We measure and reverse-engineer parts for customers, and we build our own measuring equipment. We need a bridge coordinate measuring machine that carries a two-camera laser stripe head or, in its place, a touch probe.

1. Axis travel: 600 mm along the table, 400 mm across and 250 mm vertically. Our touch probe has an M8 stud and measures 115 mm from shoulder to ball centre.
2. Scanning should cover the same volume as touching and reach walls that face any way. The head turns about the vertical under program control; its tilt may be set by hand. It must carry 0.5 kg of extras.
3. Length error of no more than 0.02 mm over any 200 mm.
4. Parts weigh up to 100 kg. The table needs M8 fixing points spread over it, each holding a clamp that pulls 2 kN.
5. Speeds of 200 mm/s horizontally and 100 mm/s vertically.
6. No taller than 2.0 m. Everything, at every position, stays within 1,100 x 1,000 mm of floor. Mass up to 500 kg.
7. Our rooms hold 20 °C within 2 °C. Other machines run nearby, so the floor shakes a little.
8. Sites offer single-phase 230 V and clean, dry compressed air at 6 bar. Drives and electronics together stay within 350 W.
9. The operator needs an emergency stop at the table. Nothing may drop when power or air fails, and motion returns only after a deliberate reset. The laser is class 2 at most.
10. We will build 40 a year. This is a mid-priced machine: we pay for accuracy, not for show.
11. The maker is a general machine builder with turning, sheet metal, welding, milling, grinding, coating and clean assembly. It buys from foundries, moulders, extruders, gear cutters, stone lappers, board assemblers and the usual component stockists.

# The design

**What 0.02 mm asks for**

The error limit governs everything that moves. The moving bridge, with carriage, ram and head, should come to about 39 kg. At 0.4 m/s² it reaches 200 mm/s in 0.5 s and needs 39 x 0.4 = 16 N. The harder case is a fault in which the drive pushes at the full 150 N that its amplifier allows. The table must carry 1,000 N anywhere without overloading one support.

**Move the bridge, not the part**

A fixed bridge over a moving table is stiffer. But a 670 mm table with 600 mm of travel sweeps 1,270 mm, and only 1,100 is allowed. So the table stands still and the bridge moves.

The table is granite, with the guide ways lapped into the same block. Bolted ball rails would cost less, but their straightness and ball ripple would enter the 0.02 mm directly. The sites have air, so all three slides run on porous graphite air pads at 0.55 MPa, with a 6 micron film.

**Guide one side only**

Rail and far pad are 652 mm apart. Over 2 °C, aluminium outgrows granite there by 652 x 2 x 17e-6 = 0.022 mm, nearly four films. Guiding both sides would therefore upset the preload. Six 80 x 40 pads hold the near foot to a 42 mm rail; one 40 mm pad under the far leg only carries weight.

The rail is 816 mm long and the travel between buffers is 616, which leaves 200: two 80 mm pads at 120 centres. The rail's inner flank is undercut by 25°, so 650 N of side preload also pulls the foot down with 650 x tan 25° = 300 N per pad. Acceleration in work changes a top pad's load by about 70 N. In the 150 N fault I estimate 1,220 N on the worst pad, against about 1,300 that it can lift. So thin a margin has to be tested on a loaded pad.

These pads are ribbed C45 steel, since a plain aluminium one would bend by more than its film. The smaller pads are aluminium.

**A light beam and a boxed leg**

A solid granite beam of 746 x 160 x 55 would weigh about 19 kg. A two-cell 6061 extrusion of that size weighs about 7. With 150 N at mid-span it sags 150 x 652³ / (48 x 69,000 x 9.8e6) = 1.3 microns. Its four ways are milled, ground, hard-anodised and lapped.

The near leg alone resists yaw, so it is a closed box in A356 with walls of 7 and 8 mm. Sand casting suits 40 a year. It asks for 1° of draft outside, 4 mm of stock on sole and crown, and two hand holes through which the core is held. These holes later admit the junction board and air manifold.

**Three screws that must not steer**

Each slide has a 10 mm ball screw and a 50 W, 0.16 N m motor.

- Bridge and ram: 20 mm lead through a 4:1 belt. This gives 0.16 x 4 x 2π / 0.02 = 200 N before losses, and at 200 mm/s the bridge screw turns at only 600 rpm.
- Carriage: 10 mm lead, driven directly, so that the motor sits in line at the beam's end. It gives 0.16 x 2π / 0.01 = 100 N before losses, and turns at 1,200 rpm for 200 mm/s. A 4 mm lead would give 250 N, but would need 3,000 rpm, and this long screw is allowed only 2,700.

Two 608 bearings take the thrust; a floating 686 holds the tail. A nut bolted solidly to its slide would push it sideways at every turn. Each nut therefore stands on four waisted 7075 rods, 100 N/mm sideways in all, so a screw 0.1 mm out of line adds 10 N. Optical scales on the slides read position to 1 micron, which keeps screw and belt errors out of the reading.

**A ram that cannot fall**

The ram is a 40 mm square aluminium tube on ten pads. Low on its front and rear, narrow pads stand in pairs 21 mm apart: 250 N x 21 mm holds 5.2 N m of twist, against 1.7 from swivel and ball nut at their peaks.

Ram, head and extras weigh about 35 N. An air cylinder inside the ram carries them; at 0.4 MPa on 173 mm² it can give 69 N. If air fails, the motor's spring brake holds 0.2 x 4 x 2π / 0.02 = 250 N through belt and screw. If the belt breaks, the cylinder still carries the ram.

**Turning and tilting the head**

A stepper with a 100:1 strain wave gearbox gives 0.9 N m at 30 degrees/s. Its spindle runs in two 6801 bearings. A motor for tilt would add weight at the ram's end, so tilt is clamped by one M6 bolt, with a pin that stops it plumb and level. The probe's M8 socket is in the same knuckle.

**Stand, covers and fixing points**

The stand is welded from S235 tube. The granite sits on three rubber isolators, so it cannot rock; two screws, 2.5 mm clear, catch it if it tips. The middle isolator can carry 2,300 N, which puts 115 MPa into its 80 x 15 bearer.

The plates of drives and carriage are milled, which needs no tooling of their own at 40 a year. Most covers are laser-cut, and folded where they turn a corner. Thirteen stainless M8 inserts are glued into the granite.

**Leads, air and the stop circuit**

Two flat trunks and a 6 mm air tube roll in one loop beside the table and another behind the beam. Identical boards in leg and tower branch the trunks, and manifolds branch the air. The controller, supply and air unit are bought.

Two relays in series, one on each contact of the stop button, feed the drives. Low air pressure drops both, and only the reset button restores them.

**Building and servicing it**

Stand and granite come first, then the bridge drive, built on the bench. The foot slides onto the rail from behind, and its outer pads follow. Beam, carriage screw and far leg go on before the carriage closes round the beam. The ram is lowered in, then its drive as one unit. Preload studs are set with the air on: the foot's outer two before its side plate hides them, the others before the covers close. The covers come off with screws.

**Check against the brief**

The model does not yet have the changes that point 2 requires before release: it still has the present scanner, legs, strokes and bridge drive.

1. Travel: met, 600 x 400 x 250. With the given probe the tip runs from 3.5 below the table to 246.5 above it. The last 11 mm of x lies behind the table's rear edge.
2. Scanning: missed in part. With the head plumb, the stripe reaches 168 mm above the table. Tilted level, it takes walls between 175 and 245, over 230 mm of the carriage's travel. Near the carriage's ends the head may not turn, as it would strike the legs. Before release the scanner must become smaller, with its stripe nearer the knuckle, and longer legs and strokes must supply what is then still missing: of 246.5 - 168 = 79 mm in height, and of the 215 mm from ram axis to stripe that a level head needs beyond each end of bridge and carriage travel, for walls that face outward. The floor has only 1,100 - 965 = 135 and 1,000 - 910 = 90 mm left for both ends together, so this has to be laid out for every tilt and turn of the head, and longer legs load the rail pads more, so the bridge's drive must then be held below 150 N. The 0.5 kg is allowed for in swivel, clamp and counterbalance: the swivel's upright axis lifts nothing, the clamp bolt, tightened to 4 N m, holds 5 N m of tilt against 1.5, and the cylinder gives 69 N against 35.
3. Accuracy: to be tested, after error mapping. I estimate that the tool lags the scale by 12 to 29 microns at 0.4 m/s², so readings belong at steady speed. The short pad spacing causes much of this.
4. 100 kg: the bearer holds, with 115 MPa against the 235 at which S235 yields; the isolators are to be tested with the part at a corner, where one of them may be pulled instead of pressed. If the granite then tips onto its screws, the isolators must stand wider apart. Clamps: 2,000 N on 2,400 mm² of glue is 0.8 MPa, to be pull-tested.
5. Speed: met. The motors of bridge and ram allow 250 mm/s. The carriage is limited by its screw: a plain 10 mm shaft of that length, clamped at one end and supported at the other, whirls at about 4,000 rpm, the threaded one sooner. With a root of about 8.4 mm and the usual 80%, only 4,000 x 0.84 x 0.8 = 2,700 rpm is allowed. At 10 mm lead it needs 200 / 10 x 60 = 1,200 rpm. Its 100 N before losses is enough, as to accelerate, the carriage needs less than the whole bridge's 16 N.
6. Size: met, 1,800 high of 2,000, and about 965 x 910 of 1,100 x 1,000 with all travel. Mass: about 400 kg of 500, estimated, to be weighed.
7. Temperature: the guiding allows for it; its effect on measured length is to be tested. Vibration: to be tested.
8. Supply: met; three servo amplifiers take at most 6.9 A, stepper, brake and laser under 1 A, and the rest has a 2 A fuse. That is 9.9 x 24 = 238 W, or about 300 of the 350 W even if the power supply loses a fifth. The pads need 5.5 of the 6 bar.
9. Safety: the stop button, reset, brake and class 2 laser are provided; the circuit is to be tested on every machine.
10. Cost: not costed. Parts and hours have to be priced for 40 a year before release, against a target that the buyer has still to name.
11. Making: the maker's trades and suppliers cover all but the lapping of metal ways and pad faces. Whether the maker or the stone lapper does this is still to be asked.

design.py (build123d, millimetres) builds the pieces and their assembly, and ends with product, the parts list, where each made piece names the folder of its shop programs. Part 1 of 5:

FILE: design.py
"""Moving-bridge coordinate measuring machine on air bearings, with a two-camera laser stripe head."""
import math
from functools import cache

from build123d import *


X, Y, Z = Vector(1, 0, 0), Vector(0, 1, 0), Vector(0, 0, 1)
BOTH = (-1, 1)


def at(origin, z_dir=Z, x_dir=None):
    """A place with its z, and if given its x, along those directions."""
    return Plane(origin, x_dir=x_dir, z_dir=z_dir).location


def polar(length, degrees):
    return length * math.cos(math.radians(degrees)), length * math.sin(math.radians(degrees))


# ---- Axes
HEIGHT = 1800
BRIDGE_STROKE, BRIDGE_BACK = 600, 213
CARRIAGE_STROKE, CARRIAGE_Y = 400, 36
RAM_STROKE, RAM_UP = 250, 28
BRIDGE_RUN_OUT, CARRIAGE_RUN_OUT, RAM_RUN_OUT = 8, 8, 4  # at each end, from the end of the stroke to the buffer
BRIDGE_TRAVEL, CARRIAGE_TRAVEL, RAM_TRAVEL = BRIDGE_STROKE + 2 * BRIDGE_RUN_OUT, CARRIAGE_STROKE + 2 * CARRIAGE_RUN_OUT, RAM_STROKE + 2 * RAM_RUN_OUT
TILT = 90  # from plumb to level, set by hand

# ---- Standard threads and heads
PITCH = {3: 0.5, 4: 0.7, 5: 0.8, 6: 1, 8: 1.25, 10: 1.5, 12: 1.75, 16: 2}
CLEARANCE = {3: 3.4, 4: 4.5, 5: 5.5, 6: 6.6, 8: 9, 12: 13.5}
COUNTERBORE = {4: 8, 5: 10, 6: 11}
CAP_HEAD = {3: (5.5, 2.5), 4: (7, 3), 5: (8.5, 4), 6: (10, 5)}  # ISO 4762: diameter, key
BUTTON_HEAD = {3: (5.7, 1.65, 2), 4: (7.6, 2.2, 2.5), 5: (9.5, 2.75, 3), 8: (14, 4.4, 5)}  # ISO 7380: diameter, height, key
THIN_NUT = {4: (7, 2.2), 6: (10, 3.2), 8: (13, 4), 12: (18, 6), 16: (24, 8)}  # ISO 4035: flats, height
NUT_M4 = (7, 3.2)  # ISO 4032
CLINCH = {3: (4.2, 6.3, 1.5), 4: (5.4, 7.9, 2)}  # self-clinching nuts: hole, diameter, height
DRILL_POINT = 0.3  # height of a drill's cone, in diameters
COVER_T, BRACKET_T, BOARD_T = 1.5, 2, 1.6
# Cut edges of sheet that a hand meets are broken 0.3: tumbled, chamfered, or on thin folded covers brushed in the flat. The breaks aren't drawn
SEAM, LEAD_IN = 0.6, 0.4
PRESS, LIGHT_PRESS, SLIP = 0.02, 0.01, 0.02  # a bore under a bought ring or pin (N7, P7), under a small ring (M7), over a pin that must come out (F7)
DOWEL_D, DOWEL_L, SMALL_DOWEL_D, SMALL_DOWEL_L, DOWEL_IN = 6, 16, 4, 12, 9
DOWEL_SLOT, DOWEL_ROOM = 6, SMALL_DOWEL_L - DOWEL_IN + 0.7  # length of a small dowel's slot, and depth of its blind seat
STANDOFF_STUD = 6

# ---- Stand
STAND_Z, TOP_L, TOP_W, TOP_T, TOP_EDGE = 520, 830, 800, 4, 34
STAND_HALF, STAND_LEG, STAND_RAIL, TUBE_WALL, TUBE_R = 280, 80, 60, 5, 10
SOLE, SOLE_T, SOLE_Z = 90, 16, 28
FRAME_Z = STAND_Z - TOP_T
STAND_LEG_L = FRAME_Z - SOLE_Z - SOLE_T
STAND_RAIL_L = 2 * STAND_HALF - STAND_LEG
RAIL_LEVELS = (80, FRAME_Z - STAND_RAIL / 2)
PANEL_W, PANEL_T, PANEL_Z = STAND_RAIL_L - 4, 2, (44, 484)
PANEL_FACE = STAND_HALF + STAND_RAIL / 2 + PANEL_T
PANEL_SCREW_X, PANEL_SCREW_DROP, PANEL_HOLE = 200, 14, 7  # wide, for the scatter of the welded frame
HOLD_DOWNS = [(s * PANEL_SCREW_X, t * STAND_HALF) for s in BOTH for t in BOTH]  # hold the top on the router; they lie on the rails, under the granite
BEARER_W, BEARER_T, BEARER_Y, BEARER_L = 80, 15, 195, 2 * STAND_HALF - STAND_RAIL
SUPPORTS = [(-170, -BEARER_Y), (205, -BEARER_Y), (15, BEARER_Y)]
TILT_SCREWS = [(-140, BEARER_Y), (170, BEARER_Y)]
TILT_GAP, TILT_SCREW_L = 2.5, 80
ISOLATOR_D, ISOLATOR_H, ISOLATOR_STUD = 75, 50, 37
SHELF_L, SHELF_W, SHELF_T = 570, 460, 4
SHELF_Z = RAIL_LEVELS[0] + STAND_RAIL / 2 + SHELF_T
TOP_HOLE, GROMMET_D, GLAND_D = (-200, -100), 44, 12
SHELF_EARTHS, PANEL_EARTH, EARTH_STUD_L, TAG_T, WASHER_T = [(-200, 200), (-200, 110)], (-205, 200), 12, 0.8, 0.9
INLET_AT, INLET_CUT, SOCKET_AT, SOCKET_D = (-150, 200), (27.5, 47.5), (100, 200), 20  # IEC 60320 C14 inlet
AIR_UNIT_AT, GLANDS = (-70, 400), [(110, 400), (110, 430)]
VENT, VENT_PITCH, VENTS, VENT_ROWS = (60, 6), 16, 9, [(0, 150), (125, 335)]  # in below, out above

# ---- Granite, about the middle of the stand at the table's top
TABLE_Z, TABLE_T, TABLE_X, TABLE_Y = 752, 176, (-315, 355), (-330, 222)
RAIL_BACK, RAIL_W, RAIL_H, GROOVE_W, GROOVE_H = -461, 42, 104, 28, 50
DOVETAIL, FLANK_H, GROOVE_R = 25, 43, 4  # the rail's inner flank is undercut, so that its pads hold each end of the foot down
UNDERCUT = math.tan(math.radians(DOVETAIL))
LEDGE_X, LEDGE_Y, LEDGE_DROP = (-442, 245), (305, 380), 60  # the far leg's way
REBATE_Y, REBATE_Z, MOTOR_NOTCH = -286, -122, (-228, -244)  # room for the bridge's screw and motor
INSERT_D, INSERT_L, INSERT_SUNK, INSERT_THREAD, GLUE = 20, 40, 0.7, 18, 0.1
INSERT_FRONT, INSERT_ROW, INSERT_MID, INSERT_WIDE, INSERT_NARROW = 255, 120, -16, 164, 98
INSERTS = [(INSERT_FRONT - row * INSERT_ROW, INSERT_MID + y) for row in range(5)
           for y in ((-INSERT_NARROW, INSERT_NARROW) if row % 2 else (-INSERT_WIDE, 0, INSERT_WIDE))]
SPHERE_D, SPHERE_POST_D, SPHERE_POST_H, SPHERE_STUD, SPHERE_PEG, SPHERE_PEG_D = 20, 24, 52, 14, 7, 5
TOMMY_D, TOMMY_Z = 4, 16  # for a bar that tightens the sphere's post
SCALE_X, SCALE_Z, SCALE_T = (-360, 265), (-70, -46), 3
TAPE_W, TAPE_T, READ_GAP = 6, 0.2, 0.8
READER_L, READER_W, READER_H, READER_HOLE = 36, 14, 12, (12, 9)
CARRIAGE_READER_Y = -27  # close to the tie, so that reader and lead clear the main leg with the buffer pressed in
SKIRT_BACK, SKIRT_Y, SKIRT_Z, SKIRT_LIP, SKIRT_FLOOR = -408, -396, (-179, -107), 12, 90
FASCIA_GAP, FASCIA_TOP, FASCIA_STEP, FASCIA_END, FASCIA_CORNER = 10, -54, -288, 216, 14
FASCIA_X = TABLE_X[1] + FASCIA_GAP
CAP_D, CAP_H, CAP_NECK, CAP_STUD = 28, 12, 16, 7
SPHERE_RELIEF, CAP_RELIEF = (6.2, 3), (8.5, 2)  # diameter and width, behind the thread
# Stop and reset buttons look up beside the table's front corner, on the side of the operator's desk
STOP_PANEL_AT, STOP_PANEL_L, STOP_PANEL_W, STOP_PANEL_H, STOP_PANEL_T = (287, TABLE_Y[1], -62), 80, 62, 64, 3
STOP_AT, STOP_D, RESET_AT, RESET_D = (-15, 35), 22, (25, 26), 16

# ---- Air bearings, measured from the way
AIR_GAP, PAD_D, SMALL_PAD_D, PAD_T = 0.006, 40, 25, 12
PORT_Z, PORT_DEPTH, BARB_L = 5, 5, 8
RAIL_PAD, NARROW_PAD, PAD_R = (80, 40), (40, 17), 5
RIB_W, RIB_H = 18, 6  # a rail pad is steel, with a rib along its back, so that it stays flat on its one ball
RIB_POCKET_L, RIB_POCKET_W, RIB_POCKET_R = 220, 24, 10.5  # in the foot, over the top pads
# At 0.55 MPa the porous faces lift at most 1300 N (rail pad), 530 N (40 round), 250 N (narrow pad) and 180 N (25 round), and fly at about half of that.
# Faces and ways are lapped by hand after bonding and anodising; the programs end at the fine cut or the grinding
PAD_RIM, FACE_T, FEED_RING_IN, FEED_RING = 1.5, 2.5, 6, 2
BALL_D, BALL_Z, STUD_D, STUD_PITCH, STUD_SLOT = 5, 10.5, 8, 0.75, 1.6
KEEPER_SEAT, KEEPER_CORD = (6.6, 1.5), 1  # an O-ring in each pad's back grips the stud, so that the pad stays on it when it is off its way
KEY_TIP, KEY_HOLE, RAIL_KEY_X, NARROW_KEY_X = 9.5, (4.5, 3), 25, 13  # a set screw's tip stands loose in an oblong pad, and keeps it from turning
WALL_IN, WALL_OUT, SEAT_END, STUD_END = 14, 26, 24, 32
WALL = WALL_OUT - WALL_IN

# ---- Screw drives: z along the screw from the fixed bearing's face, x toward the motor
SCREW_D, JOURNAL_D, END_D, JOURNAL_L, PULLEY_END, COUPLING_END = 10, 8, 6, 26, 46, 35
BRIDGE_LEAD, CARRIAGE_LEAD, RAM_LEAD = 20, 10, 20  # at 4 the carriage's screw would have to turn at 3000 rpm, and only 2700 is allowed
NUT_D, NUT_L, NUT_FLANGE, NUT_FLATS, NUT_FLANGE_T, NUT_PLAY = 26, 24, 46, 28, 10, 2
NUT_HOLES = [polar(18, a) for a in (30, 150, 210, 330)]
FIXED_BEARING, TAIL_BEARING, SWIVEL_BEARING = (8, 22, 7), (6, 13, 5), (12, 21, 5)  # 608, 686, 6801
DRIVE_PLATE_T, CARRIER_T, TAIL_FLOAT = 20, 16, 1
SLEEVE_BORE, SLEEVE_D, SLEEVE_L = JOURNAL_D + 0.1, 11.5, DRIVE_PLATE_T - 2 * FIXED_BEARING[2]  # between the inner rings: the nut clamps through it, not through the balls
# Each ball nut stands free on four waisted rods, which pass thrust and give sideways at 100 N/mm in all: a screw 0.1 out of line puts 10 N on its slide.
FLEXURE_D, FLEXURE_TIP, FLEXURE_WAIST, FLEXURE_FOOT, WAIST_D = 4, 16, 26, 8, 1.8
FLEXURE_L, FLEXURE_PROUD = FLEXURE_TIP + FLEXURE_WAIST + FLEXURE_FOOT, 3
NUT_GAP = FLEXURE_L - FLEXURE_PROUD - NUT_FLANGE_T - CARRIER_T
MOTOR_D, MOTOR_L, MOTOR_FLANGE, MOTOR_FLANGE_T, MOTOR_HOLE, MOTOR_PILOT = 38, 68, 42, 4, 17, 22
MOTOR_SHAFT, MOTOR_SHAFT_L, MOTOR_SUNK, BRAKE_L = 5, 25, 14, 26
BELT_PITCH, BELT_W, BELT_CENTRES, BELT_Z, SMALL_TEETH, LARGE_TEETH = 2, 6, 58, -33.5, 16, 64
BELT_LAND, BELT_BACK, PULLEY_FACE, PULLEY_HUB = 0.254, 0.376, 7, 7
PULLEY_SCREW_Z = PULLEY_FACE / 2 + 1 + PULLEY_HUB / 2
COUPLING_D, COUPLING_L, COUPLING_Z = 16, 18, -36
# A switch trips 1 past the end of the stroke (the carriage's 3), and stays tripped: its head dips into the striker, so that no crash reaches it.
BUFFER_D, BUFFER_L, SWITCH_L, SWITCH_BORE, SWITCH_THREAD = 12, 20, 37, 10, 20
SWITCH_GAPS = (7, 3, 7)  # to the striker at the end of the stroke: the bridge's and the ram's come head on, the carriage's passes at one side
SWITCH_OUTS = [BUFFER_L + run_out - gap for run_out, gap in zip((BRIDGE_RUN_OUT, CARRIAGE_RUN_OUT, RAM_RUN_OUT), SWITCH_GAPS) for _ in BOTH]
END_STEP, END_STEP_Y, STEADY_STEP, STEADY_STEP_X = 25, 17, 20, 11  # on the nut's side, buffer and switch stand on a step
BRIDGE_SCREW_Y, BRIDGE_SCREW_Z, END_BLOCK_T, END_FOOT_L, END_FOOT_T = -328, 598, 14, 62, 10
END_SCREW_Y, END_SCREW_Z = 12, (-30, -54)  # in one row, so that their bushes keep off the granite's lower edge
BRIDGE_SCREW_L = BRIDGE_TRAVEL + CARRIER_T + 2 * BUFFER_L + END_STEP
DRIVE_SPACER_T = BRIDGE_SCREW_L + END_BLOCK_T - (TABLE_X[1] - TABLE_X[0])
BRIDGE_BUFFER, BRIDGE_SWITCH = (14, 23), (-15, 23)
SKIRT_INSIDE = SKIRT_Y + COVER_T - BRIDGE_SCREW_Y
BRIDGE_PLATE_X, BRIDGE_PLATE_Y, BRIDGE_ARM_Y, END_BLOCK_TOP = (-24, 140), (-22, 44), (-10, 20), 31
CARRIER_X, CARRIER_Y, NECK_X = (-28, 26), (-18, 29), -6

# ---- Cable loops
CLAMP_L, CLAMP_W, CLAMP_H, CLAMP_GAP, CLAMP_HOLE = 36, 12, 10, (23, 5.8), 14.75
LOWER_LANE, LOWER_CLAMP_X, UPPER_LANE, UPPER_CLAMP_Y = -373, -55, -118, 30
LOOP_ARM_Y, LOOP_ARM_L, LOOP_BRACKET_Z, LOOP_BRACKET_Y, LOOP_BRACKET_W = 32, 28, 100, 38, 40
LOOP_BRACKET_T = 3
ARCH_D, ARCH_W, CLIP_REACH, CLIP_T, CLIP_Z, LEAD_SLOT = 2, 7, 7, 2, 336, 5
CLIP_EYE = ARCH_W / 2 + 1

# ---- Foot and main leg, about the rail's outer top edge at the middle of the foot
FOOT_X, FOOT_HALF, FOOT_TOP, FOOT_OUT, CHEEK_Z, LUG_X = -140, 170, 36, -49, -44, 45
FOOT_IN = RAIL_W + SEAT_END
FOOT_PAD_X, FOOT_PAD_Z, CHEEK_Y, DRIVER_HOLE = 60, -22, RAIL_W + 11, 12
DOVETAIL_FLAT = 35  # from the rail's undercut flank to the flat on which the slanted stud holes start
SIDE_PLATE_T, SIDE_PLATE_Z, BIG_SCREW, SMALL_SCREW_X = 6, -78, (125, -15), 89
DECK_MID = (WALL_IN + FOOT_TOP) / 2
BAR_HALF, BAR_IN, BAR_T, RISER, RISER_D, FEED_X, FEED_D = 100, -5, 16, (-26, -22), 25, -124, 7
LEG_Y, LEG_TOP, LEG_HEEL, LEG_BACK, LEG_KNEE, LEG_TOE = (-45, 55), 438, -163, -127, (-3, 72), (128, 44)
LEG_WALL, LEG_FLOOR, LEG_CROWN, LEG_SOLE, LEG_EDGE_R, KNEE_R = 7, 8, 12, 14, 4, 28
LEG_RIB_Z, LEG_RIB_H, LEG_BOSS, LEG_EXITS = 215, 40, 20, [(6, 340, 25), (-20, 374, 16)]
LEG_BOARD_AT, LEG_MANIFOLD_AT = (-80, 260), (-100, 102)
LEG_HAND_HOLES, HAND_HOLE_R = [((-93, 91), (86, 70)), (LEG_BOARD_AT, (72, 118))], 8  # middle and size, in the wall behind the cover
DRAFT, POCKET_DRAFT, PRINT_DRAFT, CAST_STOCK, CAST_R = 1, 1.5, 3, 4, 2.5
SWITCH_PANEL, SWITCH_PANEL_Z, KNOB_PITCH, KNOB_Y, LAMP_Y, KNOB_D, LAMP_D = (84, 84), 392, 24, -8, -31, 12, 8

# ---- Beam and far leg, about the middle of the beam's lower front edge
BEAM_X, BEAM_Z, BEAM_T, BEAM_H, BEAM_HALF = -160, TABLE_Z + LEG_TOP, 55, 160, 373
BEAM_WALL, BEAM_ROOF, BEAM_FLOOR, BEAM_WEB = 7, 10, 12, 6
BEAM_MID, BEAM_BOLT_X, BEAM_DOWEL_Y, BEAM_AIR_Y = -BEAM_T / 2, 11, (-288, 319), (-328, 343)
LEG_FRONT = BEAM_X - FOOT_X
FAR_Y, FAR_W, FAR_SOLE, FAR_WAIST, FAR_EAR = 312, 61, (-96, 17), (-76, -75), (-102, -38)
FAR_H = LEG_TOP + LEDGE_DROP - WALL_IN
FAR_PAD, FAR_FEED_X = (-30, 31), -74
CARRIAGE_SCREW = (-86, -22)
CARRIAGE_SCREW_L = FAR_Y - TABLE_Y[0] - LEG_Y[0]
MOUNT_L, MOUNT_BORE, MOUNT_HOLE = 62, MOTOR_PILOT + SLIP, 14  # the bore centres the motor's pilot on the bearings
BOX_W, BOX_H, BOX_L, BOX_WALL, BOX_R = 55, 70, 131, 2, 3
BOX_MID = (3, BOX_H / 2 - BOX_WALL - MOTOR_FLANGE / 2)
STOP_HALF, STOP_T, STOP_H, STOP_SWITCH_Z, STOP_BUFFER_Z = 19, 12, 34, 13, 27
TRAY_X, TRAY_Y, TRAY_H, TRAY_TAB = (-143, -96), (-296, 350), 25, (-80, 20)

# ---- Carriage and tower, about the beam's lower front edge under the middle of the tower
CARRIAGE_HALF, FRONT_BACK, FRONT_LOW, REAR_LOW, REBATE_FROM, CHANNEL_HALF = 139, 4, -20, 6, 84, 24
REAR_HALF, SWITCH_NOTCH = CARRIAGE_HALF - CARRIAGE_RUN_OUT, 24
REAR_IN, REAR_OUT = -BEAM_T - WALL_IN, -BEAM_T - WALL_OUT
REAR_MID = (REAR_IN + REAR_OUT) / 2
DECK_LOW, DECK_TOP = BEAM_H + WALL_IN, BEAM_H + WALL_OUT
BEAM_PAD_Y, FRONT_PAD_Z, TOP_PAD_Y, RAM_PAD_Z, RAM_PAIR_Y = 108, (138, 22), 70, (146, 32), 10.5
RAM_X, RAM_W, RAM_WALL, RAM_PORT, RAM_DUCT = 47, 40, 4, 14.5, 12
RAM_HALF = RAM_W / 2
CHANNEL_X = RAM_X - RAM_HALF - WALL_IN
POST_D, POST_X, POST_TOP, COVER_SCREW_Z = 16, (-38, 80), 545, (230, 520)
POST_SPIGOT_D, POST_SPIGOT_L, HOOD_VENTS, HOOD_VENT_Z = 12, 2, 5, 555
TOWER_HALF, TOWER_FRONT, TOWER_R, TOWER_LOW, TOWER_BACK = 59, 103, 12, -22, (-106, -48)
TOWER_TOP, POST_Y = HEIGHT - BEAM_Z, TOWER_HALF - COVER_T - POST_D / 2
TOWER_PLATE_X, TOWER_PLATE_HALF = (-47, 90), 57
SHOULDER_HALF, SHOULDER_LOW, SHOULDER_Z, SHOULDER_GAP, SHOULDER_REAR_LOW = 155, -24, (195, 210), 8, 40
TOWER_SEAM = WALL_OUT + COVER_T + SEAM
RAM_SCREW, RAM_BUFFER, RAM_SWITCH = (-5, -26), (17, -12), (17, -30)
CAP_TOP = POST_TOP - BUFFER_L - RAM_RUN_OUT - RAM_UP
STEADY_TOP = POST_TOP - 2 * BUFFER_L - CARRIER_T - RAM_TRAVEL - STEADY_STEP
RAM_SCREW_L = POST_TOP - STEADY_TOP
ARM_X, ARM_Y, SPACERS = (-22, 25), (-53, 1), [(-14, -46), (-14, -9)]
SPACER_L = STEADY_TOP - WALL - DECK_TOP
MANIFOLD_X, MANIFOLD_W, MANIFOLD_PITCH, REGULATOR_X = -60, 12, 9, -37
CYLINDER_L, CYLINDER_NOSE, ROD_TOP = 322, 17, POST_TOP + DRIVE_PLATE_T + 6
JUNCTION, JUNCTION_HOLES = (110, 64), [(s * POST_Y, t * 16) for s in BOTH for t in BOTH]
INTERLOCK, INTERLOCK_HOLES = (140, 100), [(s * 65, t * 45) for s in BOTH for t in BOTH]
LASER_BOARD, LASER_BOARD_HOLES = (46, 26), [(-19, 0), (19, 0)]
JUNCTION_SOCKETS = {"power in": (-37, -25), "signal in": (12, -26), "power out": (-37, 25), "signal out": (12, 26), "motor": (-41, -7), "brake": (-23, -7),
                    "panel": (-9, -7), "reader": (10, -7), "second reader": (28, -7), "low limit": (44, -7),
                    "swivel": (-34, 8), "scanner": (24, 8), "high limit": (44, 7)}
INTERLOCK_SOCKETS = {"supply": (46, 41), "stop": (-8, 41), "reset": (-30, 41), "pressure": (-48, 41),
                     "drives": (12, -41), "logic": (-14, -41), "overtravel": (-42, -41)}
LASER_SOCKETS = {"in": (6, 7), "laser": (-9, 7)}
BOARD_GAP, PLUG_H = 8, 5

# ---- Ram and head, about the middle of the ram's lower end
RAM_Z, HOUSING_H, SWIVEL_SPAN, SWIVEL_MOTOR_Z, SWIVEL_MOTOR_D, SWIVEL_MOTOR_L = 1130, 40, 35, 50, 22, 84
SPIGOT_TOP, SPIGOT_PLAY, PROBE_SPOT, PROBE_STUD = 59, 0.3, 19.5, 8
RAM_TOP = BEAM_Z + CAP_TOP - CARRIER_T - RAM_Z
SPINDLE_Z, SPINDLE_COLLAR, CROSS_PIN_Z, SWIVEL_SHAFT, SWIVEL_LOCK_Z = (-16, 48), (14.5, 4), 44.5, 6, 54.5
CROSS_PIN, SPINDLE_NUT_D, RAM_SENSOR = (2, 10), 18, (4, 150)
PIVOT_D, PIVOT_L, PIVOT_OUT, PROBE_SOCKET_AT, PROBE_SOCKET = 10, 10, 3.5, (16, -7.5), (9, 7)
KNUCKLE_D, KNUCKLE_Z, KNUCKLE_FRONT, KNUCKLE_BOSS, PIN_Z, PIN_D, PIN_L = 42, -23, 26, (28, 34), -10, 4, 40
HEAD_Z, HEAD_HALF, HEAD_FLOOR, HEAD_WALL, HEAD_R = -63, 22, 7.5, 7, 14
HEAD_ARM_W, HEAD_ARM_T, HEAD_ARM_Z, ARM_EYE, ARM_SHOULDER = 22, 12, (-85, -13.5), 18, 30
CAMERA_ANGLE, POD_ROOT, POD_FACE, POD_SIDE, POD_TOP, LENS_ALONG = 35, (34, -46), 74, 70, 113, 46
CAMERA_W, LENS_D, LENS_START, LENS_END, CAMERA_END, WINDOW_D = 29, 28, 9.5, 32, 62, 22
LASER_D, LASER_L, LASER_SCREW_Z, HEAD_INLET = 12, 30, -39, (-4, -50)
LENS_Y, LENS_Z = (a + b for a, b in zip(POD_ROOT, polar(LENS_ALONG, -CAMERA_ANGLE)))
STRIPE_Z = LENS_Z - LENS_Y / math.tan(math.radians(CAMERA_ANGLE))

# ---- Datums, and the places of the pieces that have their own
FLOOR = Location()
STAND_TOP, SHELF, TABLE = Pos(0, 0, FRAME_Z), Pos(0, 0, SHELF_Z), Pos(0, 0, TABLE_Z)
CORNERS = [Pos(s * STAND_HALF, t * STAND_HALF, 0) for s in BOTH for t in BOTH]
STAND_RAILS = [Rot(0, 0, a) * Pos(0, -STAND_HALF, z) for z in RAIL_LEVELS for a in (0, 90, 180, 270)]
PANELS = [Rot(0, 0, a) * at((0, -PANEL_FACE, 0), -Y, X) for a in (0, 90, 180, 270)]
REAR_PANEL = PANELS[3]
STOP_PANEL = TABLE * Pos(STOP_PANEL_AT)
SUPPLY, CONTROLLER, INTERLOCK_SEAT = SHELF * Pos(0, 150), SHELF * Pos(-70, -100), SHELF * Pos(170, -60)
EARTHS = [panel * at((*PANEL_EARTH, -PANEL_T), -Z, X) for panel in PANELS] + [SHELF * Pos(point) for point in SHELF_EARTHS]
INLET, AIR_UNIT = REAR_PANEL * Pos(INLET_AT), REAR_PANEL * Pos(AIR_UNIT_AT)
FOOT = Pos(FOOT_X, TABLE_Y[0], TABLE_Z)
BEAM = Pos(BEAM_X, 0, BEAM_Z)
FAR_LEG, CARRIAGE = BEAM * Pos(0, FAR_Y, 0), BEAM * Pos(0, CARRIAGE_Y, 0)
RAM = Pos(BEAM_X + RAM_X, CARRIAGE_Y, RAM_Z)
HEAD, KNUCKLE = RAM * Pos(0, 0, HEAD_Z), RAM * at((0, 0, KNUCKLE_Z), X, Z)
BRIDGE_DRIVE = at((TABLE_X[0] - DRIVE_SPACER_T, BRIDGE_SCREW_Y, BRIDGE_SCREW_Z), X, Y)
CARRIAGE_DRIVE = BEAM * at((CARRIAGE_SCREW[0], TABLE_Y[0] + LEG_Y[0], CARRIAGE_SCREW[1]), Y, -X)
RAM_DRIVE = CARRIAGE * at((*RAM_SCREW, POST_TOP), -Z, Y)
DRIVES, BELT_DRIVES = [BRIDGE_DRIVE, CARRIAGE_DRIVE, RAM_DRIVE], [BRIDGE_DRIVE, RAM_DRIVE]
TAILS = [drive * Pos(0, 0, length) for drive, length in zip(DRIVES, (BRIDGE_SCREW_L, CARRIAGE_SCREW_L, RAM_SCREW_L))]
FIXED_SEATS = [drive * Pos(0, 0, z) for drive in DRIVES for z in (-FIXED_BEARING[2], -DRIVE_PLATE_T)]
SWIVEL_SEATS = [RAM, RAM * Pos(0, 0, SWIVEL_SPAN - SWIVEL_BEARING[2])]
END_BLOCK, NUT_BRACKET = TAILS[0], BRIDGE_DRIVE * Pos(0, 0, BUFFER_L + BRIDGE_RUN_OUT + BRIDGE_BACK)
NUTS = [NUT_BRACKET * at((0, 0, CARRIER_T + NUT_GAP), -Z, X), CARRIAGE * at((CARRIAGE_SCREW[0], CARRIER_T / 2 + NUT_GAP, CARRIAGE_SCREW[1]), -Y, X),
        CARRIAGE * at((*RAM_SCREW, CAP_TOP - CARRIER_T - NUT_GAP), Z, Y)]
FLEXURES = [nut * Pos(*hole, -NUT_FLANGE_T - FLEXURE_PROUD) for nut in NUTS for hole in NUT_HOLES]
FLEXURE_NUTS = [nut * at((*hole, z), way, Y) for z, way in ((0, Z), (-NUT_FLANGE_T, -Z)) for nut in NUTS for hole in NUT_HOLES]
MOTORS = [BRIDGE_DRIVE * Pos(BELT_CENTRES, 0, -MOTOR_SUNK), CARRIAGE_DRIVE * at((0, 0, -MOUNT_L), -Z, X), RAM_DRIVE * Pos(BELT_CENTRES, 0, -MOTOR_SUNK)]
LARGE_PULLEYS = [drive * at((0, 0, BELT_Z), -Z, -X) for drive in BELT_DRIVES]
SMALL_PULLEYS = [drive * Pos(BELT_CENTRES, 0, BELT_Z) for drive in BELT_DRIVES]
COUPLING, MOTOR_BOX = CARRIAGE_DRIVE * Pos(0, 0, COUPLING_Z), CARRIAGE_DRIVE * Pos(*BOX_MID, -BOX_L - SEAM)
STOPS = [BEAM * at((REAR_MID, s * (CARRIAGE_TRAVEL / 2 + REAR_HALF + BUFFER_L), 0), -s * Y, s * X) for s in BOTH]
BUFFERS = [BRIDGE_DRIVE * Pos(BRIDGE_BUFFER), END_BLOCK * at((*BRIDGE_BUFFER, -END_STEP), -Z), *[stop * Pos(0, STOP_BUFFER_Z) for stop in STOPS],
           CARRIAGE * at((*RAM_BUFFER, STEADY_TOP + STEADY_STEP)), CARRIAGE * at((*RAM_BUFFER, POST_TOP), -Z)]
SWITCHES = [BRIDGE_DRIVE * Pos(BRIDGE_SWITCH), END_BLOCK * at((*BRIDGE_SWITCH, -END_STEP), -Z, X), *[stop * Pos(0, STOP_SWITCH_Z) for stop in STOPS],
            CARRIAGE * at((*RAM_SWITCH, STEADY_TOP + STEADY_STEP), Z, Y), CARRIAGE * at((*RAM_SWITCH, POST_TOP), -Z, Y)]
READERS = [FOOT * Pos(5, -SCALE_T - READ_GAP, SIDE_PLATE_Z + BAR_T), CARRIAGE * at((FRONT_BACK, CARRIAGE_READER_Y, -TAPE_T - READ_GAP), -X, -Y),
           CARRIAGE * at((RAM_X + RAM_HALF + 3, RAM_HALF + TAPE_T + READ_GAP, DECK_TOP + 28), -X, -Z)]
CLAMPS = [TABLE * at((LOWER_CLAMP_X, LOWER_LANE, SKIRT_Z[0] + COVER_T), Z, Y),
          NUT_BRACKET * at((LOWER_LANE - BRIDGE_SCREW_Y, LOOP_ARM_Y, CLAMP_W / 2 - LOOP_ARM_L), Y, X),
          BEAM * Pos(UPPER_LANE, UPPER_CLAMP_Y, BRACKET_T), CARRIAGE * Pos(UPPER_LANE, LOOP_BRACKET_Y, LOOP_BRACKET_Z)]
FOOT_ENDS = [FOOT * Pos(-FOOT_HALF - BRACKET_T, 0, 0), FOOT * Pos(FOOT_HALF, 0, 0)]
BEAM_CAPS = [BEAM * Pos(0, -BEAM_HALF - BRACKET_T, 0), BEAM * Pos(0, BEAM_HALF, 0)]
TOWER_SIDES = [CARRIAGE * Pos(0, -TOWER_HALF, 0), CARRIAGE * Pos(0, TOWER_HALF - COVER_T, 0)]
LEG_SLOPE = math.degrees(math.atan2(LEG_KNEE[0] - LEG_FRONT, LEG_TOP - LEG_KNEE[1]))
LEG_PANEL = (FOOT * Pos(LEG_FRONT, LEG_Y[1], LEG_TOP) * Rot(0, -LEG_SLOPE, 0) * Rot(0, 0, -DRAFT)
             * at((0, (LEG_Y[0] - LEG_Y[1]) / 2 + 1, SWITCH_PANEL_Z - LEG_TOP), X, Y))
LEG_LEAN = math.degrees(math.atan2(LEG_BACK - LEG_HEEL, LEG_TOP - FOOT_TOP))
LEG_BUSHES = [(FOOT * Pos(LEG_BACK, LEG_Y[1], LEG_TOP) * Rot(0, LEG_LEAN, 0) * Rot(0, 0, DRAFT) * at((0, y - LEG_Y[1], z - LEG_TOP), -X, Y), d) for y, z, d in LEG_EXITS]
KNOBS = [LEG_PANEL * Pos(k * KNOB_PITCH, KNOB_Y, COVER_T) for k in (-1, 0, 1)]
LAMPS = [LEG_PANEL * Pos(k * KNOB_PITCH, LAMP_Y, COVER_T) for k in (-1, 0, 1)]
LEG_BOARD_SEAT, TOWER_BOARD_SEAT = FOOT * at((LEG_BOARD_AT[0], LEG_Y[1], LEG_BOARD_AT[1]), -Y, Z), CARRIAGE * at((POST_X[0] - POST_D / 2, 0, 320), -X, -Y)
LASER_BOARD_SEAT = HEAD * at((HEAD_FLOOR - HEAD_HALF, 37, -22), X, Y)
LEG_MANIFOLD, TOWER_MANIFOLD = FOOT * at((LEG_MANIFOLD_AT[0], LEG_Y[1] - BOARD_GAP, LEG_MANIFOLD_AT[1]), -Y, X), CARRIAGE * at((MANIFOLD_X, 0, DECK_TOP), Z, Y)
REGULATOR = CARRIAGE * at((REGULATOR_X, 0, POST_TOP), -Z, Y)
POSTS = [CARRIAGE * Pos(x, s * POST_Y, DECK_TOP) for x in POST_X for s in BOTH]
CAMERAS = [HEAD * at((0, s * LENS_Y, LENS_Z), (0, *polar(1, 90 - s * CAMERA_ANGLE)), X) for s in BOTH]
LASER = HEAD * Pos(0, 0, POD_ROOT[1] + 1)
PROBE_MOUNT, PROBE_OUTLET = KNUCKLE * at((-PROBE_SPOT, 0, 0), X, Z), KNUCKLE * at((PROBE_SOCKET_AT[1], -PROBE_SOCKET_AT[0], 0), -Y, Z)
DOWELS = [FOOT * Pos(-100, 0, FOOT_TOP), *[BEAM * Pos(BEAM_MID, y, 0) for y in BEAM_DOWEL_Y]]
SMALL_DOWELS = {  # on the joint's face, with z into the piece that grips the pin
    ("Foot", "Foot side plate"): [FOOT * at((s * 150, FOOT_OUT, 12), Y) for s in BOTH],
    ("Drive bar", "Foot side plate"): [FOOT * at((s * 72, FOOT_OUT, SIDE_PLATE_Z + BAR_T / 2), Y) for s in BOTH],
    ("Ram guide", "Front plate"): [CARRIAGE * at((WALL_OUT, s * (RAM_HALF + WALL_IN + WALL / 2), 80 + s * 58), X) for s in BOTH],
    ("Front plate", "Top plate"): [CARRIAGE * at((WALL_IN + WALL / 2, s * 92, DECK_LOW), -Z) for s in BOTH],
    ("Rear plate", "Top plate"): [CARRIAGE * at((REAR_MID, s * 92, DECK_LOW), -Z) for s in BOTH]}
SLOTTED = ("Foot side plate", "Top plate")  # of each pair of pins, one stands in a round hole and the other in a slot that points at it

# A pad's place lies on its way, with x toward the port that feeds it. Pads 1 to 7 guide the bridge, 8 to 15 and 24 the carriage, the others the ram.
# Low on the ram's rear and front, two narrow pads stand side by side: 250 N x 21 holds 5.2 N m of twist, against 1.7 from swivel and ball nut together.
PADS = [
    *[FOOT * at((s * FOOT_PAD_X, y, z), way, -X) for y, z, way in
      ((RAIL_W / 2, 0, Z), (RAIL_W + UNDERCUT * FOOT_PAD_Z, FOOT_PAD_Z, (0, *polar(1, -DOVETAIL))), (0, FOOT_PAD_Z, -Y)) for s in BOTH],
    FAR_LEG * at((*FAR_PAD, -FAR_H - WALL_IN), Z, -X),
    *[CARRIAGE * at((0, s * BEAM_PAD_Y, z), X, Z) for s in BOTH for z in FRONT_PAD_Z],
    *[CARRIAGE * at((-BEAM_T, -s * BEAM_PAD_Y, BEAM_H / 2), -X, Y) for s in BOTH],
    *[CARRIAGE * at((BEAM_MID, s * TOP_PAD_Y, BEAM_H), Z, -s * Y) for s in BOTH],
    *[CARRIAGE * at(Vector(RAM_X, y, z) + RAM_HALF * way, way, Z) for way in (-X, X) for y, z in zip((0, -RAM_PAIR_Y), RAM_PAD_Z)],
    *[CARRIAGE * at(Vector(RAM_X, 0, z) + RAM_HALF * way, way, Z) for way in (-Y, Y) for z in RAM_PAD_Z],
    CARRIAGE * at((BEAM_MID, 0, 0), -Z, Y),
    *[CARRIAGE * at(Vector(RAM_X, RAM_PAIR_Y, RAM_PAD_Z[1]) + RAM_HALF * way, way, Z) for way in (-X, X)],
]
PAD = {number: place * Pos(0, 0, AIR_GAP) for number, place in enumerate(PADS, 1)}
PAD_KINDS = {  # piece: its face, its length, its numbers
    "Rail pad": ("Rail pad face", RAIL_PAD[0], [1, 2, 3, 4, 5, 6]), "Air pad": ("Pad face", PAD_D, list(range(7, 16))),
    "Narrow pad": ("Narrow pad face", NARROW_PAD[0], [17, 19, 25, 26]), "Small pad": ("Small pad face", SMALL_PAD_D, [16, 18, 20, 21, 22, 23, 24])}
PAD_KIND = {n: kind for kind, (_, _, numbers) in PAD_KINDS.items() for n in numbers}
RAISED = {n: Pos(0, 0, RIB_H if kind == "Rail pad" else 0) for n, kind in PAD_KIND.items()}  # a rail pad's stud, keeper and key stand on its rib
PAD_CARRIERS = {"Foot": [1, 2, 3, 4, 5, 6], "Far leg": [7], "Front plate": [8, 9, 10, 11, 16, 17, 25], "Rear plate": [12, 13], "Top plate": [14, 15],
                "Ram guide": [18, 19, 26, 20, 21, 22, 23], "Tie": [24]}
# Studs 2 and 4 are the bridge's datum, set on a gauge rail. Pitch and squareness are trimmed on the machine, with the air on: stud 1 from inside the leg,
# stud 3 with the bridge run back until it is clear of the table.
SHORT_STUDS, DOVETAIL_PADS = [1, 2, 7, *PAD_CARRIERS["Front plate"]], [3, 4]  # held by thread lock
PRELOAD_PADS = [5, 6, 12, 13, 14, 15, 18, 19, 20, 21, 22, 23, 24, 26]  # set with the air on, and held by lock nuts
LONG_STUDS = PRELOAD_PADS + DOVETAIL_PADS
FEEDS = {**{n: n + 1 for n in (1, 3, 5, 8, 10, 12, 20, 22)}, 11: 24}  # from the second port
FORKS = {16: (17, 25), 18: (19, 26)}
LINKED_PADS, END_PADS = list(FEEDS), [n for n in PAD if n not in FEEDS and n not in FORKS]  # on these the second port is plugged
FORK_H, FORK_HALF = 7, 4.5


def port(number, side):
    """A pad's inlet (side 1) or second port (side -1), with z pointing out."""
    return PAD[number] * at((side * PAD_KINDS[PAD_KIND[number]][1] / 2, 0, PORT_Z), side * X, Y)


class Screws:
    """Like screws that hold one joint. Seats lie under the heads; the shanks point along way, through grip, into the thread.
    sheet: the name and thickness of a piece that is too thin to tap, and has clinch nuts."""
    every = []

    def __init__(self, body, kind, size, length, datum, seats, way, grip, sunk=0, sheet=None):
        self.body, self.kind, self.size, self.length, self.grip, self.sunk, self.sheet = body, kind, size, length, grip, sunk, sheet
        self.piece = f"{kind} M{size}x{length}"
        self.reach = STANDOFF_STUD if kind == STANDOFF else length
        self.places = [datum * at(seat, -way) for seat in seats]
        before = sum(len(other.places) for other in Screws.every if other.piece == self.piece)
        self.names = [f"{self.piece}-{before + k + 1}" for k in range(len(seats))]
        self.nut_places = [place * at((0, 0, -grip - sheet[1]), -Z) for place in self.places] if sheet else []
        before = sum(len(other.nuts) for other in Screws.every if other.size == size)
        self.nuts = [f"Clinch nut M{size}-{before + k + 1}" for k in range(len(self.nut_places))]
        Screws.every.append(self)


CAP, BUTTON, SET, STANDOFF = "Cap screw", "Button screw", "Set screw", "Standoff"


def board_screws(body, seat, holes):
    return Screws(body, BUTTON, 3, 6, seat * Pos(0, 0, BOARD_GAP + BOARD_T), holes, -Z, BOARD_T)


def board_fixing(body, seat, holes):
    """The standoffs under a board, and the screws through it."""
    return Screws(body, STANDOFF, 3, BOARD_GAP, seat, holes, -Z, 0), board_screws(body, seat, holes)


# ---- Screws of the stand and table
PANEL_SCREWS = [Screws("frame", BUTTON, 5, 10, panel, [(s * PANEL_SCREW_X, z - PANEL_SCREW_DROP) for s in BOTH for z in RAIL_LEVELS], -Z, PANEL_T) for panel in PANELS]
SUPPLY_SCREWS = Screws("frame", BUTTON, 4, 6, SUPPLY, [(s * 80, s * 65, 2) for s in BOTH], -Z, 2)
CONTROLLER_SCREWS = Screws("frame", BUTTON, 4, 6, CONTROLLER, [(s * 103, t * 80, 2) for s in BOTH for t in BOTH], -Z, 2)
EARTH_SCREWS = Screws("frame", BUTTON, 4, 6, SHELF * Pos(0, 0, TAG_T + WASHER_T), SHELF_EARTHS, -Z, TAG_T + WASHER_T)
INLET_SCREWS = Screws("frame", BUTTON, 3, 8, INLET, [(s * 20, 0, 3) for s in BOTH], -Z, 3, sheet=("Rear panel", PANEL_T))
AIR_UNIT_SCREWS = Screws("frame", BUTTON, 4, 8, AIR_UNIT, [(s * 66, 34, 3) for s in BOTH], -Z, 3, sheet=("Rear panel", PANEL_T))
INTERLOCK_POSTS, INTERLOCK_SCREWS = board_fixing("frame", INTERLOCK_SEAT, INTERLOCK_HOLES)
BRIDGE_PLATE_SCREWS = Screws("frame", CAP, 6, 80, BRIDGE_DRIVE * Pos(0, 0, -DRIVE_PLATE_T), [(106, -2), (106, 32), (129, 15)], Z, DRIVE_PLATE_T + DRIVE_SPACER_T)
END_BLOCK_SCREWS = Screws("frame", CAP, 5, 20, END_BLOCK, [(REBATE_Y - BRIDGE_SCREW_Y - END_FOOT_T, END_SCREW_Y, z) for z in END_SCREW_Z], X, END_FOOT_T)
SKIRT_SCREWS = Screws("frame", BUTTON, 4, 8, BRIDGE_DRIVE, [(SKIRT_INSIDE - COVER_T, y, z) for y in (-3, 13)
                                                           for z in (-DRIVE_PLATE_T / 2, BRIDGE_SCREW_L + END_BLOCK_T / 2)], X, COVER_T)
HOOD_SCREWS = Screws("frame", BUTTON, 4, 8, BRIDGE_DRIVE, [(BRIDGE_PLATE_X[1] + COVER_T, y, -DRIVE_PLATE_T / 2) for y in (-10, 32)], -X, COVER_T)
HOOD_TAB_SCREW = Screws("frame", BUTTON, 3, 6, TABLE, [(SKIRT_BACK + 11, SKIRT_Y, sum(SKIRT_Z) / 2)], Y, COVER_T, sheet=("Drive hood", COVER_T))
FASCIA_HOLES = [(y, z) for y in (-265, 192) for z in (-155, -78)]
FASCIA_POSTS = Screws("frame", STANDOFF, 3, FASCIA_GAP, TABLE, [(TABLE_X[1], *p) for p in FASCIA_HOLES], -X, 0)
FASCIA_SCREWS = Screws("frame", BUTTON, 3, 6, TABLE, [(FASCIA_X + COVER_T, *p) for p in FASCIA_HOLES], -X, COVER_T)
STOP_PANEL_SCREWS = Screws("frame", CAP, 5, 16, STOP_PANEL, [(s * 28, STOP_PANEL_T, 9 - STOP_PANEL_H) for s in BOTH], -Y, STOP_PANEL_T)

# ---- Screws of the drives
SLIDES, CARRIERS = ("bridge", "carriage", "ram"), ("frame", "bridge", "carriage")
MOTOR_SCREWS = [Screws(body, CAP, 3, 10, motor, [(s * MOTOR_HOLE, -s * MOTOR_HOLE, MOTOR_FLANGE_T) for s in BOTH], -Z, MOTOR_FLANGE_T)
                for body, motor in zip(CARRIERS, MOTORS)]
END_FLAT, SHAFT_FLAT = END_D / 2 - 0.5, MOTOR_SHAFT / 2 - 0.5
LARGE_GRUBS = [Screws(f"{axis} screw", SET, 3, 5, place, [(0, END_FLAT + 5, PULLEY_SCREW_Z)], -Y, 0) for axis, place in zip(("bridge", "ram"), LARGE_PULLEYS)]
SMALL_GRUBS = [Screws(f"{axis} rotor", SET, 3, 5, place, [(0, SHAFT_FLAT + 5, PULLEY_SCREW_Z)], -Y, 0) for axis, place in zip(("bridge", "ram"), SMALL_PULLEYS)]
COUPLING_GRUBS = [Screws("carriage screw", SET, 3, 5, COUPLING, [(0, s * (flat + 5), s * 6)], -s * Y, 0) for s, flat in zip(BOTH, (SHAFT_FLAT, END_FLAT))]
READER_SCREWS = [Screws(body, CAP, 3, 16, reader, [(s * READER_HOLE[0], -READER_HOLE[1], READER_H) for s in BOTH], -Z, READER_H, sheet=sheet)
                 for body, reader, sheet in zip(("bridge", "carriage", "carriage"), READERS, (None, None, ("Reader bracket", BRACKET_T)))]
CLAMP_SCREWS = [Screws(body, BUTTON, 3, 14, clamp, [(s * CLAMP_HOLE, 0, CLAMP_H) for s in BOTH], -Z, CLAMP_H, sheet=sheet)
                for body, clamp, sheet in zip(("frame", "bridge", "bridge", "carriage"), CLAMPS,
                                              (("Side cover", COVER_T), ("Loop arm", BRACKET_T), ("Cable tray", BRACKET_T), None))]


def pad_key(body, n, x, length):
    return Screws(body, SET, 4, length, PAD[n] * RAISED[n], [(x, 0, KEY_TIP + length)], -Z, 0, sunk=WALL_OUT)


PAD_KEYS = {**{n: pad_key("bridge", n, RAIL_KEY_X if n % 2 else -RAIL_KEY_X, 20 if n in DOVETAIL_PADS else 12) for n in PAD_KINDS["Rail pad"][2]},
            **{n: pad_key("carriage", n, NARROW_KEY_X, 12) for n in PAD_KINDS["Narrow pad"][2]}}

# ---- Screws of the bridge
SIDE_FACE = FOOT_OUT - SIDE_PLATE_T
SIDE_BOLTS = Screws("bridge", BUTTON, 8, 20, FOOT, [(s * BIG_SCREW[0], SIDE_FACE, BIG_SCREW[1]) for s in BOTH], Y, SIDE_PLATE_T)
SIDE_SCREWS = Screws("bridge", BUTTON, 4, 16, FOOT, [(s * SMALL_SCREW_X, SIDE_FACE, z) for s in BOTH for z in (DECK_MID, SIDE_PLATE_Z + BAR_T / 2)], Y, SIDE_PLATE_T)
NECK_TOP = TABLE_Z + SIDE_PLATE_Z - BRIDGE_SCREW_Z
BAR_SCREWS = Screws("bridge", CAP, 4, 25, NUT_BRACKET, [(x, NECK_TOP + BAR_T, CARRIER_T / 2) for x in (-22.5, -12.5)], -Y, BAR_T)
LOOP_ARM_SCREWS = Screws("bridge", BUTTON, 4, 8, NUT_BRACKET, [(-17, y, -BRACKET_T) for y in (44, 56)], Z, BRACKET_T)
FOOT_END_SCREWS = [Screws("bridge", BUTTON, 4, 8, FOOT, [(s * (FOOT_HALF + BRACKET_T), *p) for p in ((-32, -28), (-32, DECK_MID), (48, DECK_MID))], -s * X, BRACKET_T) for s in BOTH]
LEG_BOLTS = Screws("bridge", CAP, 6, 25, FOOT * Pos(0, 0, WALL_IN + 9), [(-140, 0), (-140, 38), (-22, 2), (-22, 42)], Z, FOOT_TOP - WALL_IN - 9, sunk=9)
BEAM_BOLTS = [Screws("bridge", CAP, 6, 25, BEAM, [(BEAM_MID + s * BEAM_BOLT_X, y, BEAM_FLOOR) for s in BOTH for y in rows], -Z, BEAM_FLOOR)
              for rows in ((-348, -305), (330, 358))]
BEAM_CAP_SCREWS = [Screws("bridge", BUTTON, 4, 8, BEAM, [(BEAM_MID, s * (BEAM_HALF + BRACKET_T), z) for z in (BEAM_FLOOR / 2, BEAM_H - BEAM_ROOF / 2)], -s * Y, BRACKET_T) for s in BOTH]


def between(a, b, z):
    """x of the line from a to b, both (x, z), at the height z."""
    return a[0] + (b[0] - a[0]) * (z - a[1]) / (b[1] - a[1])


LEG_REAR_EDGE, LEG_FRONT_EDGE = ((LEG_HEEL, FOOT_TOP), (LEG_BACK, LEG_TOP)), (LEG_KNEE, (LEG_FRONT, LEG_TOP))
FAR_REAR_EDGE, FAR_FRONT_EDGE = ((FAR_SOLE[0], -FAR_H), FAR_WAIST), ((FAR_SOLE[1], -FAR_H), (0, 0))

LEG_COVER_SCREWS = Screws("bridge", BUTTON, 3, 8, FOOT, [(between(*edge, z) - s * LEG_WALL / 2, LEG_Y[1] + BRACKET_T, z) for z in (110, 220, 330)
                                                        for s, edge in zip(BOTH, (LEG_REAR_EDGE, LEG_FRONT_EDGE))], -Y, BRACKET_T)
FAR_COVER_SCREWS = Screws("bridge", BUTTON, 3, 8, FAR_LEG, [(between(*edge, z) - s * LEG_WALL / 2, FAR_W + BRACKET_T, z) for z in (-450, -270, -90)
                                                           for s, edge in zip(BOTH, (FAR_REAR_EDGE, FAR_FRONT_EDGE))], -Y, BRACKET_T)
LEG_PANEL_SCREWS = Screws("bridge", BUTTON, 3, 6, LEG_PANEL, [(s * 37, y, COVER_T) for s in BOTH for y in (-37, 14)], -Z, COVER_T)
LEG_BOARD_SCREWS = board_screws("bridge", LEG_BOARD_SEAT, JUNCTION_HOLES)
LEG_MANIFOLD_SCREWS = Screws("bridge", CAP, 3, 16, LEG_MANIFOLD, [(s * 2.5 * MANIFOLD_PITCH, 0, MANIFOLD_W) for s in BOTH], -Z, MANIFOLD_W)
LEG_COVER_POSTS = [*[LEG_BOARD_SEAT * Pos(*hole, -BRACKET_T) for hole in JUNCTION_HOLES],  # clinched in, flush outside
                   *[place * Pos(0, 0, -MANIFOLD_W - BOARD_GAP - BRACKET_T) for place in LEG_MANIFOLD_SCREWS.places]]
MOUNT_SCREWS = Screws("bridge", CAP, 4, 40, CARRIAGE_DRIVE, [(s * MOUNT_HOLE, -s * MOUNT_HOLE, -32) for s in BOTH], Z, 32, sunk=MOUNT_L - 32)
BOX_SCREWS = Screws("bridge", BUTTON, 3, 6, CARRIAGE_DRIVE, [(-11, -MOTOR_FLANGE / 2 - BOX_WALL, z) for z in (-12, -44)], Y, BOX_WALL)
STOP_SCREWS = [Screws("bridge", CAP, 4, 40, stop, [(s * 13, STOP_H - 2, -STOP_T / 2) for s in BOTH], -Y, STOP_H - 2, sunk=2) for stop in STOPS]
TRAY_SCREWS = Screws("bridge", BUTTON, 4, 8, BEAM, [(-88, y - s * TRAY_TAB[1] / 2, BRACKET_T) for s, y in zip(BOTH, TRAY_Y)], -Z, BRACKET_T)

# ---- Screws of the carriage, ram and head
GUIDE_SCREWS = Screws("carriage", CAP, 5, 25, CARRIAGE, [(FRONT_BACK + 6, s * (RAM_HALF + WALL_IN + WALL / 2), z) for s in BOTH for z in (0, 80, 160)],
                      X, WALL_OUT - FRONT_BACK - 6, sunk=6)
DECK_SCREWS = Screws("carriage", CAP, 5, 16, CARRIAGE, [(x, s * y, DECK_TOP - 5.5) for x in (REAR_MID, WALL_IN + WALL / 2) for y in (66, 122) for s in BOTH], -Z, WALL - 5.5, sunk=5.5)
TIE_FRONT_SCREW = Screws("carriage", CAP, 4, 16, CARRIAGE, [(CHANNEL_X - 4.5, 0, -12)], -X, CHANNEL_X - FRONT_BACK - 4.5, sunk=4.5)
TIE_REAR_SCREWS = Screws("carriage", CAP, 4, 20, CARRIAGE, [(REAR_OUT, 0, z) for z in (14, 27)], X, WALL)
POST_SEATS = [(x, s * POST_Y) for x in POST_X for s in BOTH]
POST_LOW_SCREWS = Screws("carriage", CAP, 6, 16, CARRIAGE * Pos(0, 0, DECK_LOW + 6.5), POST_SEATS, Z, WALL - 6.5 - POST_SPIGOT_L, sunk=6.5)
POST_TOP_SCREWS = Screws("carriage", CAP, 6, 35, CARRIAGE * Pos(0, 0, POST_TOP + DRIVE_PLATE_T), POST_SEATS, -Z, DRIVE_PLATE_T - POST_SPIGOT_L)
STEADY_SCREWS = Screws("carriage", CAP, 5, 30, CARRIAGE * Pos(0, 0, STEADY_TOP - 5.5), SPACERS, -Z, STEADY_TOP - 5.5 - DECK_TOP, sunk=5.5)
TOWER_MANIFOLD_SCREWS = Screws("carriage", CAP, 3, 16, TOWER_MANIFOLD, [(s * 5 * MANIFOLD_PITCH, 0, MANIFOLD_W) for s in BOTH], -Z, MANIFOLD_W)
REGULATOR_SCREWS = Screws("carriage", CAP, 3, 10, REGULATOR, [(s * 16, 0, 4) for s in BOTH], -Z, 4)
READER_BRACKET_SCREWS = Screws("carriage", BUTTON, 3, 8, CARRIAGE, [(83, y, DECK_TOP + BRACKET_T) for y in (25, 34)], -Z, BRACKET_T)
LOOP_BRACKET_SCREWS = Screws("carriage", BUTTON, 4, 10, CARRIAGE, [(REAR_OUT - LOOP_BRACKET_T, LOOP_BRACKET_Y + s * 12, LOOP_BRACKET_Z - 20) for s in BOTH], X, LOOP_BRACKET_T)
TOWER_BOARD_POSTS, TOWER_BOARD_SCREWS = board_fixing("carriage", TOWER_BOARD_SEAT, JUNCTION_HOLES)
CLIP_POSTS = [Screws("carriage", STANDOFF, 3, length, CARRIAGE, [(POST_X[1] - POST_D / 2, s * POST_Y, CLIP_Z)], X, 0) for s, length in zip(BOTH, (35, 8))]
CLIPS = [at((post.places[0] * Pos(0, 0, post.length)).position, -X, -s * Y) for s, post in zip(BOTH, CLIP_POSTS)]
CLIP_SCREWS = [Screws("carriage", BUTTON, 3, 6, clip, [(0, 0, CLIP_T)], -Z, CLIP_T) for clip in CLIPS]
TOWER_SCREWS = [Screws("carriage", BUTTON, 3, 12, CARRIAGE, [(x, s * TOWER_HALF, z) for x in POST_X for z in COVER_SCREW_Z], -s * Y, COVER_T) for s in BOTH]
SHOULDER_HOLES = [(s * y, z) for s in BOTH for y, z in ((72, 52), (72, 150), (122, 135))]
SHOULDER_POSTS = Screws("carriage", STANDOFF, 3, SHOULDER_GAP, CARRIAGE, [(REAR_OUT, *p) for p in SHOULDER_HOLES], X, 0)
SHOULDER_SCREWS = Screws("carriage", BUTTON, 3, 6, CARRIAGE, [(REAR_OUT - SHOULDER_GAP - COVER_T, *p) for p in SHOULDER_HOLES], X, COVER_T)
RAM_PORTS = [(s * RAM_PORT, -s * RAM_PORT) for s in BOTH]
RAM_CAP_SCREWS = Screws("ram", CAP, 4, 25, RAM * Pos(0, 0, RAM_TOP + CARRIER_T), RAM_PORTS, -Z, CARRIER_T)
HOUSING_SCREWS = Screws("ram", CAP, 4, 40, RAM * Pos(0, 0, 9), RAM_PORTS, Z, HOUSING_H - 9, sunk=9)
SWIVEL_MOTOR_GRUB = Screws("ram", SET, 4, 4, RAM, [(SWIVEL_MOTOR_D / 2 + 4, 0, SWIVEL_LOCK_Z)], -X, 0)
KNUCKLE_GRUB = Screws("head", SET, 5, 6, RAM, [(0, SWIVEL_BEARING[0] / 2 + 6, PIN_Z)], -Y, 0)  # takes up the play on the spindle
# The bolt clamps the arm to the knuckle: at 4 N m it holds 5 N m of tilt, against 1.5 from scanner and payload
KNUCKLE_BOLT = Screws("scanner", CAP, 6, 60, KNUCKLE, [(0, 0, KNUCKLE_BOSS[1] - 8)], -Z, KNUCKLE_BOSS[1] + HEAD_HALF - 8, sunk=8)
HEAD_ARM_SCREWS = Screws("scanner", CAP, 4, 20, HEAD, [(-HEAD_HALF - HEAD_ARM_T, s * 5.5, -14) for s in BOTH], X, HEAD_ARM_T)
CAMERA_SCREWS = [Screws("scanner", BUTTON, 3, 12, camera, [(-HEAD_HALF, 0, z) for z in (LENS_END + 5, CAMERA_END - 5)], X, HEAD_FLOOR) for camera in CAMERAS]
LASER_GRUB = Screws("scanner", SET, 4, 8, HEAD, [(-LASER_D / 2 - 8, 0, LASER_SCREW_Z)], X, 0)
LASER_BOARD_POSTS, LASER_BOARD_SCREWS = board_fixing("scanner", LASER_BOARD_SEAT, LASER_BOARD_HOLES)


def pod(along, up):
    """(y, z) of a point of the right camera pod, measured along its lens face and up its camera's axis."""
    return tuple(a + b + c for a, b, c in zip(POD_ROOT, polar(along, -CAMERA_ANGLE), polar(up, 90 - CAMERA_ANGLE)))


LID_SCREWS = Screws("scanner", BUTTON, 3, 8, HEAD, [(HEAD_HALF, s * y, z) for s in BOTH for y, z in
                                                ((85, -HEAD_WALL / 2), (22, POD_ROOT[1] + HEAD_WALL / 2), pod(POD_FACE - HEAD_WALL / 2, POD_SIDE / 2))], -X, BRACKET_T)


# ---- Features. Each works on the piece that is being built.
CUT = Mode.SUBTRACT


def outline(points, plane=Plane.XY):
    """A sketch through corners (u, v), or (u, v, radius) where one is rounded."""
    if sum(a[0] * b[1] - a[1] * b[0] for a, b in zip(points, [*points[1:], points[0]])) < 0:
        points = points[::-1]
    with BuildSketch(plane) as sketch:
        Polygon(*[p[:2] for p in points], align=None)
        for u, v, radius in (p for p in points if len(p) == 3 and p[2]):
            fillet(sketch.vertices().sort_by_distance((u, v, 0))[0], radius)
    return sketch.sketch


def rectangle(u, v, radius=0):
    return [(u[0], v[0], radius), (u[1], v[0], radius), (u[1], v[1], radius), (u[0], v[1], radius)]


def about(width, middle=0):
    return middle - width / 2, middle + width / 2


def across(axis, level):
    """The sketch plane square to an axis: (y, z) across X, (x, z) across Y, (x, y) across Z."""
    return Plane.YZ.offset(level) if axis is X else Plane.XZ.offset(-level) if axis is Y else Plane.XY.offset(level)


def prism(axis, span, points, mode=Mode.ADD):
    extrude(outline(points, across(axis, min(span))), abs(span[1] - span[0]), dir=axis, mode=mode)


def block(x, y, z, mode=Mode.ADD):
    prism(Z, z, rectangle(x, y), mode)


def rod(start, way, d, length, mode=Mode.ADD):
    with Locations(at(start, way)):
        Cylinder(d / 2, length, align=(Align.CENTER, Align.CENTER, Align.MIN), mode=mode)


def bore(start, way, d, depth):
    rod(start, way, d, depth, CUT)


def hexagon(flats, span, mode=Mode.ADD):
    prism(Z, span, [polar(flats / math.sqrt(3), 60 * k) for k in range(6)], mode)


def turned(profile, place=FLOOR, mode=Mode.ADD):
    """Revolves corners (radius, z) about the z of a place."""
    plane = Plane(place)
    revolve(outline(profile, Plane(plane.origin, plane.x_dir, -plane.y_dir)), Axis(plane.origin, plane.z_dir), mode=mode)


def drilled(start, way, d, depth):
    turned([(0, 0), (d / 2, 0), (d / 2, depth), (0, depth + DRILL_POINT * d)], at(start, way), CUT)
